Laboratories that burn or heat small weighed samples in tube furnaces need a combustion boat: a narrow open vessel with a handle at one end. The user weighs it empty and full on a flat pan, pushes it cold into the hot zone with a rod, and draws it out with a hook. It must not add anything to the sample, and residue should be easy to spot. Between runs it is soaked in dilute nitric or hydrochloric acid and used again.

The smallest furnace tube has an 11 mm bore, and the boat must lie flat on its floor. The laboratories keep their hooks: 3 mm wire with the tip turned down 2.5 mm. Oxygen, nitrogen or argon flows over the sample and carries off sulfur dioxide and carbon dioxide.

The maker is a small scientific glass shop that works by hand. It has no saw for slitting long pieces, and the order won't pay for moulds.

| Need | Target or limit |
|---|---|
| Yearly volume | 2,000 |
| Furnace tube | passes along an 11 mm bore |
| Hook | enters and leaves the handle inside that bore |
| Overall length | 125 mm at most |
| Level capacity | 1.6 ml at least |
| Empty mass | 6 g at most |
| Gas passage | half of the bore's section open above the boat |
| Temperature | 1,000 °C for hours |
| Handle load, brief | 20 N pull along the tube; 5 N downwards |
| Weighing | stands upright on a flat pan |
| Price from the shop | 20 euros at most |

# The design

**What an 11 mm bore leaves**

The bore sets almost everything. The boat has to slide in it, carry 1.6 ml and leave half the section to the gas. The hook also has to pass over the handle, and needs 3 + 2.5 = 5.5 mm of height to do so.

The sample weighs next to nothing beside the handling loads. The cases that count are a 20 N pull, when a boat sticks, and 5 N down on the handle, when the user leans on the hook. Both are brief. For quartz glass I take a design strength of 48 MPa and allow 0.6 of it, 29 MPa.

**A glass that goes in cold**

Borosilicate softens at about 820 °C, so it is out. Alumina stands the heat, but it expands about 8 millionths a kelvin against 0.55 for quartz glass, so it is far likelier to crack when pushed cold into a hot zone. It is also heavy: the trough below holds 1,974 mm³ of material, which at 3.9 mg/mm³ is 7.7 g. Clear quartz glass weighs 2.2 mg/mm³, bears 1,100 °C for long runs, shows residue and takes the acids named. It survives quenching in water from red heat, so it stands the cold push. Being nearly pure silica, it adds nothing to neutral or acid samples, but alkaline ash attacks it when hot; the laboratories must say whether theirs leave any.

**Half a tube, and how thick**

A round floor of 5 mm radius centres itself in the furnace tube and leaves 1 mm of play on the diameter. If the trough is exactly half a tube, its rim lies 0.5 mm under the furnace tube's axis. About 53 of the bore's 95 mm² then stay open, or 56%.

The cavity has a radius of 3.5 mm and domed ends. Its volume is 19.2 mm² × 90 mm + 90 mm³ = 1,820 mm³, or 1.82 ml. A trough 89 mm long would just hold 1.6 ml; 100 mm leaves some freeboard.

| Choice | Option | Result |
|---|---|---|
| Section | Half tube, 5 mm high | 56% of the bore open: chosen |
| | Same tube cut 7 mm high | More room, but only 33% open |
| Wall | 1.0 mm | 0.5 mm rounding on both edges leaves no flat rim |
| | 1.5 mm | 1.82 ml, 0.5 mm flat on the rim: chosen |
| | 2.0 mm | 1.54 ml even with the trough stretched to 115 mm |
| Ends | Domes worked from the tube itself | No joint: chosen |
| | Discs fused on | Two more welds to pay for, with inside corners |
| Handle | Slice of tube, hole upright | About 13 MPa at 20 N: chosen |
| | Loop of 2 mm rod, same outline | About 32 MPa at 20 N, over the limit |
| | Ring standing on edge | A tip turned down can't enter a sideways hole |

Feet would help on the balance pan, but they would spoil the fit in the furnace tube. They aren't needed: the trough section's centre of mass is 2.7 mm below its centre of curvature, so it rocks back upright.

**A ring the hook can find**

The ring is a 3.5 mm slice of 10 × 2 mm tube. Its 6 mm hole gives a 3 mm hook 3 mm of play. The ring's top is level with the rim, so 6 mm of height is free above it and the hook needs 5.5 mm. The tip reaches 2.5 mm into a ring 3.5 mm deep, so it stays off the furnace tube's floor.

As a thin ring pulled across its diameter, the peak moment is 20 N × 4 mm / π = 25 N·mm. The section modulus is 3.5 × 2² / 6 = 2.3 mm³, or about 2.0 mm³ once the edges are rounded, which gives about 13 MPa.

A plain slice doesn't fit, though. Its lower corner would lie 5 mm to the side of the bore's axis and 4 mm below it, so 6.4 mm away in a bore of 5.5 mm radius. Rounding that edge to 1.2 mm still leaves 5.9 mm, and the ring would lift its end of the boat. So I grind a relief off each lower flank, 1.4 mm wide and 2 mm high, at 55° to the underside. Even before its edge is rounded, the farthest corner is then √(5² + 2²) = 5.39 mm out and clears by 0.11 mm.

**A weld without a notch**

The dome and the ring both have a 5 mm radius in plan, so by themselves they would touch only at a point. A neck fills the wedge between them, 5 mm wide and as deep as the ring. Each piece carries half of it, ending in a flat pad. Hollow blends of 1.2 mm radius lead from the neck into dome and ring, because glass breaks from notches.

The hook bears 8 mm beyond the weld. Under 5 N the waist sees 40 N·mm / 9 mm³ = 4.4 MPa. The local peak beside the waist will be higher; my estimate is about 12 MPa, to be tested.

**Made from stock tube**

At 2,000 a year and 20 euros apiece, hand work on stock tube with a single weld is the layout with the best chance of paying.

| Piece | Material | Process | What it asks of the shape |
|---|---|---|---|
| Trough | Quartz glass, 10 × 1.5 mm tube | Both ends closed on the glass lathe, weld pad worked onto one end, annealed, upper half ground away, rim lapped | Round about one axis, even wall, domed ends, one flat rim |
| Pull ring | Quartz glass, 10 × 2 mm tube | Sliced, edges rounded in the flame, pad worked on, annealed, flanks ground | Stock diameters, parallel faces, flat reliefs |

The closed capsule needs a vent, which goes in the half that is ground away. With no slitting saw, each capsule gives one trough and half the glass is lost. A central saw cut wouldn't give two full troughs anyway, since its width would leave both halves under 5 mm high.

The quartz tube is bought in. There are no fasteners, and the weld is parent glass, so everything expands alike.

**Rim down on graphite**

1. Clean both pieces in acid and rinse them.
2. Lay the trough rim down on a flat graphite plate.
3. Heat both pads, slide the ring up along the plate and fuse pad to pad. The plate levels the ring's top with the rim.
4. Work the weld smooth from both sides and fire-polish the rim and ground flanks.
5. Anneal the whole boat, check it for strain in polarised light and pass it through an 11 mm gauge tube.

**Check against the brief**

| Target | Verdict |
|---|---|
| 2,000 a year | To be tested: stock tube and hand work need no moulds, but the shop hours aren't counted yet |
| 11 mm bore | Shown only at nominal sizes with the boat lying upright; the ring then clears by 0.11 mm. Tolerances for rim, ring and weld must be worked out before release. Each boat is gauged |
| Hook | Met: needs 5.5 mm of the 6 mm above the ring |
| Length, 125 mm | Met: 110 mm |
| Capacity, 1.6 ml | Met: 1.82 ml level |
| Mass, 6 g | Met: about 5 g, of which the trough is 1,974 mm³ × 2.2 mg = 4.3 g |
| Half the bore open | Met: 56% |
| 1,000 °C for hours | Met: the glass bears 1,100 °C for long runs |
| 20 N pull, 5 N down | To be tested: about 13 MPa worked in the ring and 12 MPa estimated at the neck, against 29 MPa |
| Upright on a pan | Met: centre of mass well below the centre of curvature |
| 20 euros | Not costed: the shop must price its hours and the glass before release; served by stock tube, ends without joints and one weld |

Three weak spots stay open:

- **Lasting loads.** The handling stresses exceed the 6.8 MPa often taken for lasting loads on this glass. Only brief loads may go that high, which the handle test has yet to confirm, so the boat must not be stored or packed with load on the ring.
- **Ring clearance.** A ring welded 0.2 mm low uses up all of the 0.11 mm, hence the graphite plate and the gauge. A rim ground low lowers the ring as well, so both must share that allowance.
- **Wasted glass.** Grinding away half of every capsule works against the price; if the quote tops 20 euros, the process must change.

design.py (build123d, millimetres) builds the pieces and their assembly, and ends with product, the parts list, where each made piece names the folder of its shop programs. Its other words: bodies: what moves as one, the first standing still; joins: how the copies of a body hold; order: each copy with the way it comes from, and how far; carries: the load of its use; yearly: how many are made in a year; spec: the ratings, loads, sizes and flows of such a product.

FILE: design.py
"""Fused quartz combustion boat: a half-round trough with a pull ring fused to one tip."""
from build123d import *


MATERIAL = "quartz glass"
LENGTH = 110
TROUGH_LENGTH = 100
WIDTH = 10  # slides in a furnace tube of bore 11 or more
WALL = 1.5  # leaves room for 1.8 ml, level with the rim
RIM_EDGE = 0.5  # fire-polished; it runs on along the neck and round the ring
RING_D = 10  # stock tube 10 x 2
RING_BORE = 6  # takes a pull hook of 3, which passes over the ring in bore 11 with a tip of 2.5
RING_HEIGHT = 3.5
BORE_EDGE = 0.4  # fire-polished
LOWER_EDGE = 1.2  # under the ring and the neck
RELIEF = 1.4  # off each lower flank of the ring, so that the trough lies flat in bore 11
RELIEF_ANGLE = 55  # from the underside
RELIEF_EDGE = 0.3  # fire-polished
NECK_WIDTH = 5  # the weld's waist; it is as deep as the ring
NECK_BLEND = 1.2  # from the neck into the dome and the ring, so that the weld has no notch

RADIUS = WIDTH / 2  # also the height: the trough is half a tube
WELD_X = TROUGH_LENGTH / 2  # trough and ring butt here, each with half of the neck
DOME_X = WELD_X - RADIUS
RING_X = LENGTH - WELD_X - RING_D / 2


def half_capsule(radius):
    """The lower half of a round bar with domed ends: the trough's outside, or its room."""
    with BuildPart() as capsule:
        with BuildSketch():
            SlotCenterToCenter(2 * DOME_X, 2 * radius)
            split(bisect_by=Plane.XZ, keep=Keep.BOTTOM)
        revolve(axis=-Axis.X, revolution_arc=180)
    return capsule.part


def make_trough():
    """Half a tube with domed ends and a flat weld pad at one tip. The origin is the middle of the rim."""
    hull, room = half_capsule(RADIUS), half_capsule(RADIUS - WALL)
    with BuildPart() as trough:
        add(hull)
        with BuildSketch(Plane.YZ.offset(DOME_X)) as neck:
            Rectangle(NECK_WIDTH, RING_HEIGHT, align=(Align.CENTER, Align.MAX))
            fillet(neck.vertices().group_by(Axis.Y)[0], LOWER_EDGE)
        extrude(amount=WIDTH)
        fillet([edge for edge in trough.edges(Select.NEW) if edge.center().Z < -RIM_EDGE], NECK_BLEND)
        add(room, mode=Mode.SUBTRACT)
        fillet(trough.faces().sort_by(Axis.Z)[-1].edges(), RIM_EDGE)
        split(bisect_by=Plane.YZ.offset(WELD_X), keep=Keep.BOTTOM)
    return trough.part


def make_pull_ring():
    """A slice of tube with a flat weld pad on one side. The origin is the middle of its top face."""
    with BuildPart() as ring:
        with BuildSketch() as plan:
            Circle(RING_D / 2)
            Rectangle(RING_D, NECK_WIDTH, align=(Align.MAX, Align.CENTER))
            fillet(plan.vertices().group_by(Axis.X)[1], NECK_BLEND)
        extrude(amount=-RING_HEIGHT)
        fillet(ring.edges().group_by(Axis.Z)[-1], RIM_EDGE)
        fillet(ring.edges().group_by(Axis.Z)[0], LOWER_EDGE)
        split(bisect_by=Plane.YZ.offset(WELD_X - RING_X))
        for side in (1, -1):  # the relieved flanks
            flank = Plane((0, side * (RING_D / 2 - RELIEF), -RING_HEIGHT)).rotated((side * RELIEF_ANGLE, 0, 0))
            split(bisect_by=flank)
            fillet(ring.faces().filter_by(flank).edges(), RELIEF_EDGE)
        Hole(RING_BORE / 2)
        fillet(ring.edges(Select.LAST).filter_by(GeomType.CIRCLE), BORE_EDGE)
    return ring.part


if __name__ == "__main__":
    assembly = Compound(children=[
        Location((0, 0, RADIUS)) * make_trough(),  # Trough-1
        Location((RING_X, 0, RADIUS)) * make_pull_ring(),  # Pull ring-1
    ])

HOOK_AT = [RING_X + RING_BORE / 2, 0, RADIUS - RING_HEIGHT / 2]
product = {
    "name": "Quartz combustion boat with ring handle",
    "yearly": 2000,
    "pieces": {
        "Trough": {"folder": "trough", "material": MATERIAL, "finish": "clear"},
        "Pull ring": {"folder": "pull_ring", "material": MATERIAL, "finish": "clear"},
    },
    "bodies": {"boat": ["Trough-1", "Pull ring-1"]},
    # Fused pad to pad with an oxyhydrogen torch, rim down on a graphite plate; then fire-polished and annealed whole.
    "joins": [["Pull ring-1", "Trough-1", "weld"]],
    "order": [{"put": ["Trough-1"]}, {"put": ["Pull ring-1"], "from": [1, 0, 0], "travel": RING_D}],
    "carries": [{"on": ["Trough-1"], "newtons": 0.15}],  # brim-full, at the density of solid steel
    "spec": {
        "size": [LENGTH, WIDTH, RADIUS],
        "grams": 5,
        "mates": [
            ["Trough-1", "furnace tube bore 11", [0, 0, RADIUS], [1, 0, 0]],
            ["Pull ring-1", "furnace tube bore 11", [RING_X, 0, RADIUS], [1, 0, 0]],
            ["Pull ring-1", "pull hook 3", [RING_X, 0, RADIUS], [0, 0, 1]],
        ],
        "wetted": ["Trough-1", "Pull ring-1"],
        "meets": ["O2", "N2", "Ar", "SO2", "CO2"],
        "range_c": [20, 1200],  # 1100 for long runs
        "loads": [
            {"on": "Pull ring-1", "newtons": 20, "way": [1, 0, 0], "at": HOOK_AT},  # the hook frees a boat that sticks
            {"on": "Pull ring-1", "newtons": 5, "way": [0, 0, -1], "at": HOOK_AT},  # the hook leans on the ring
        ],
    },
}
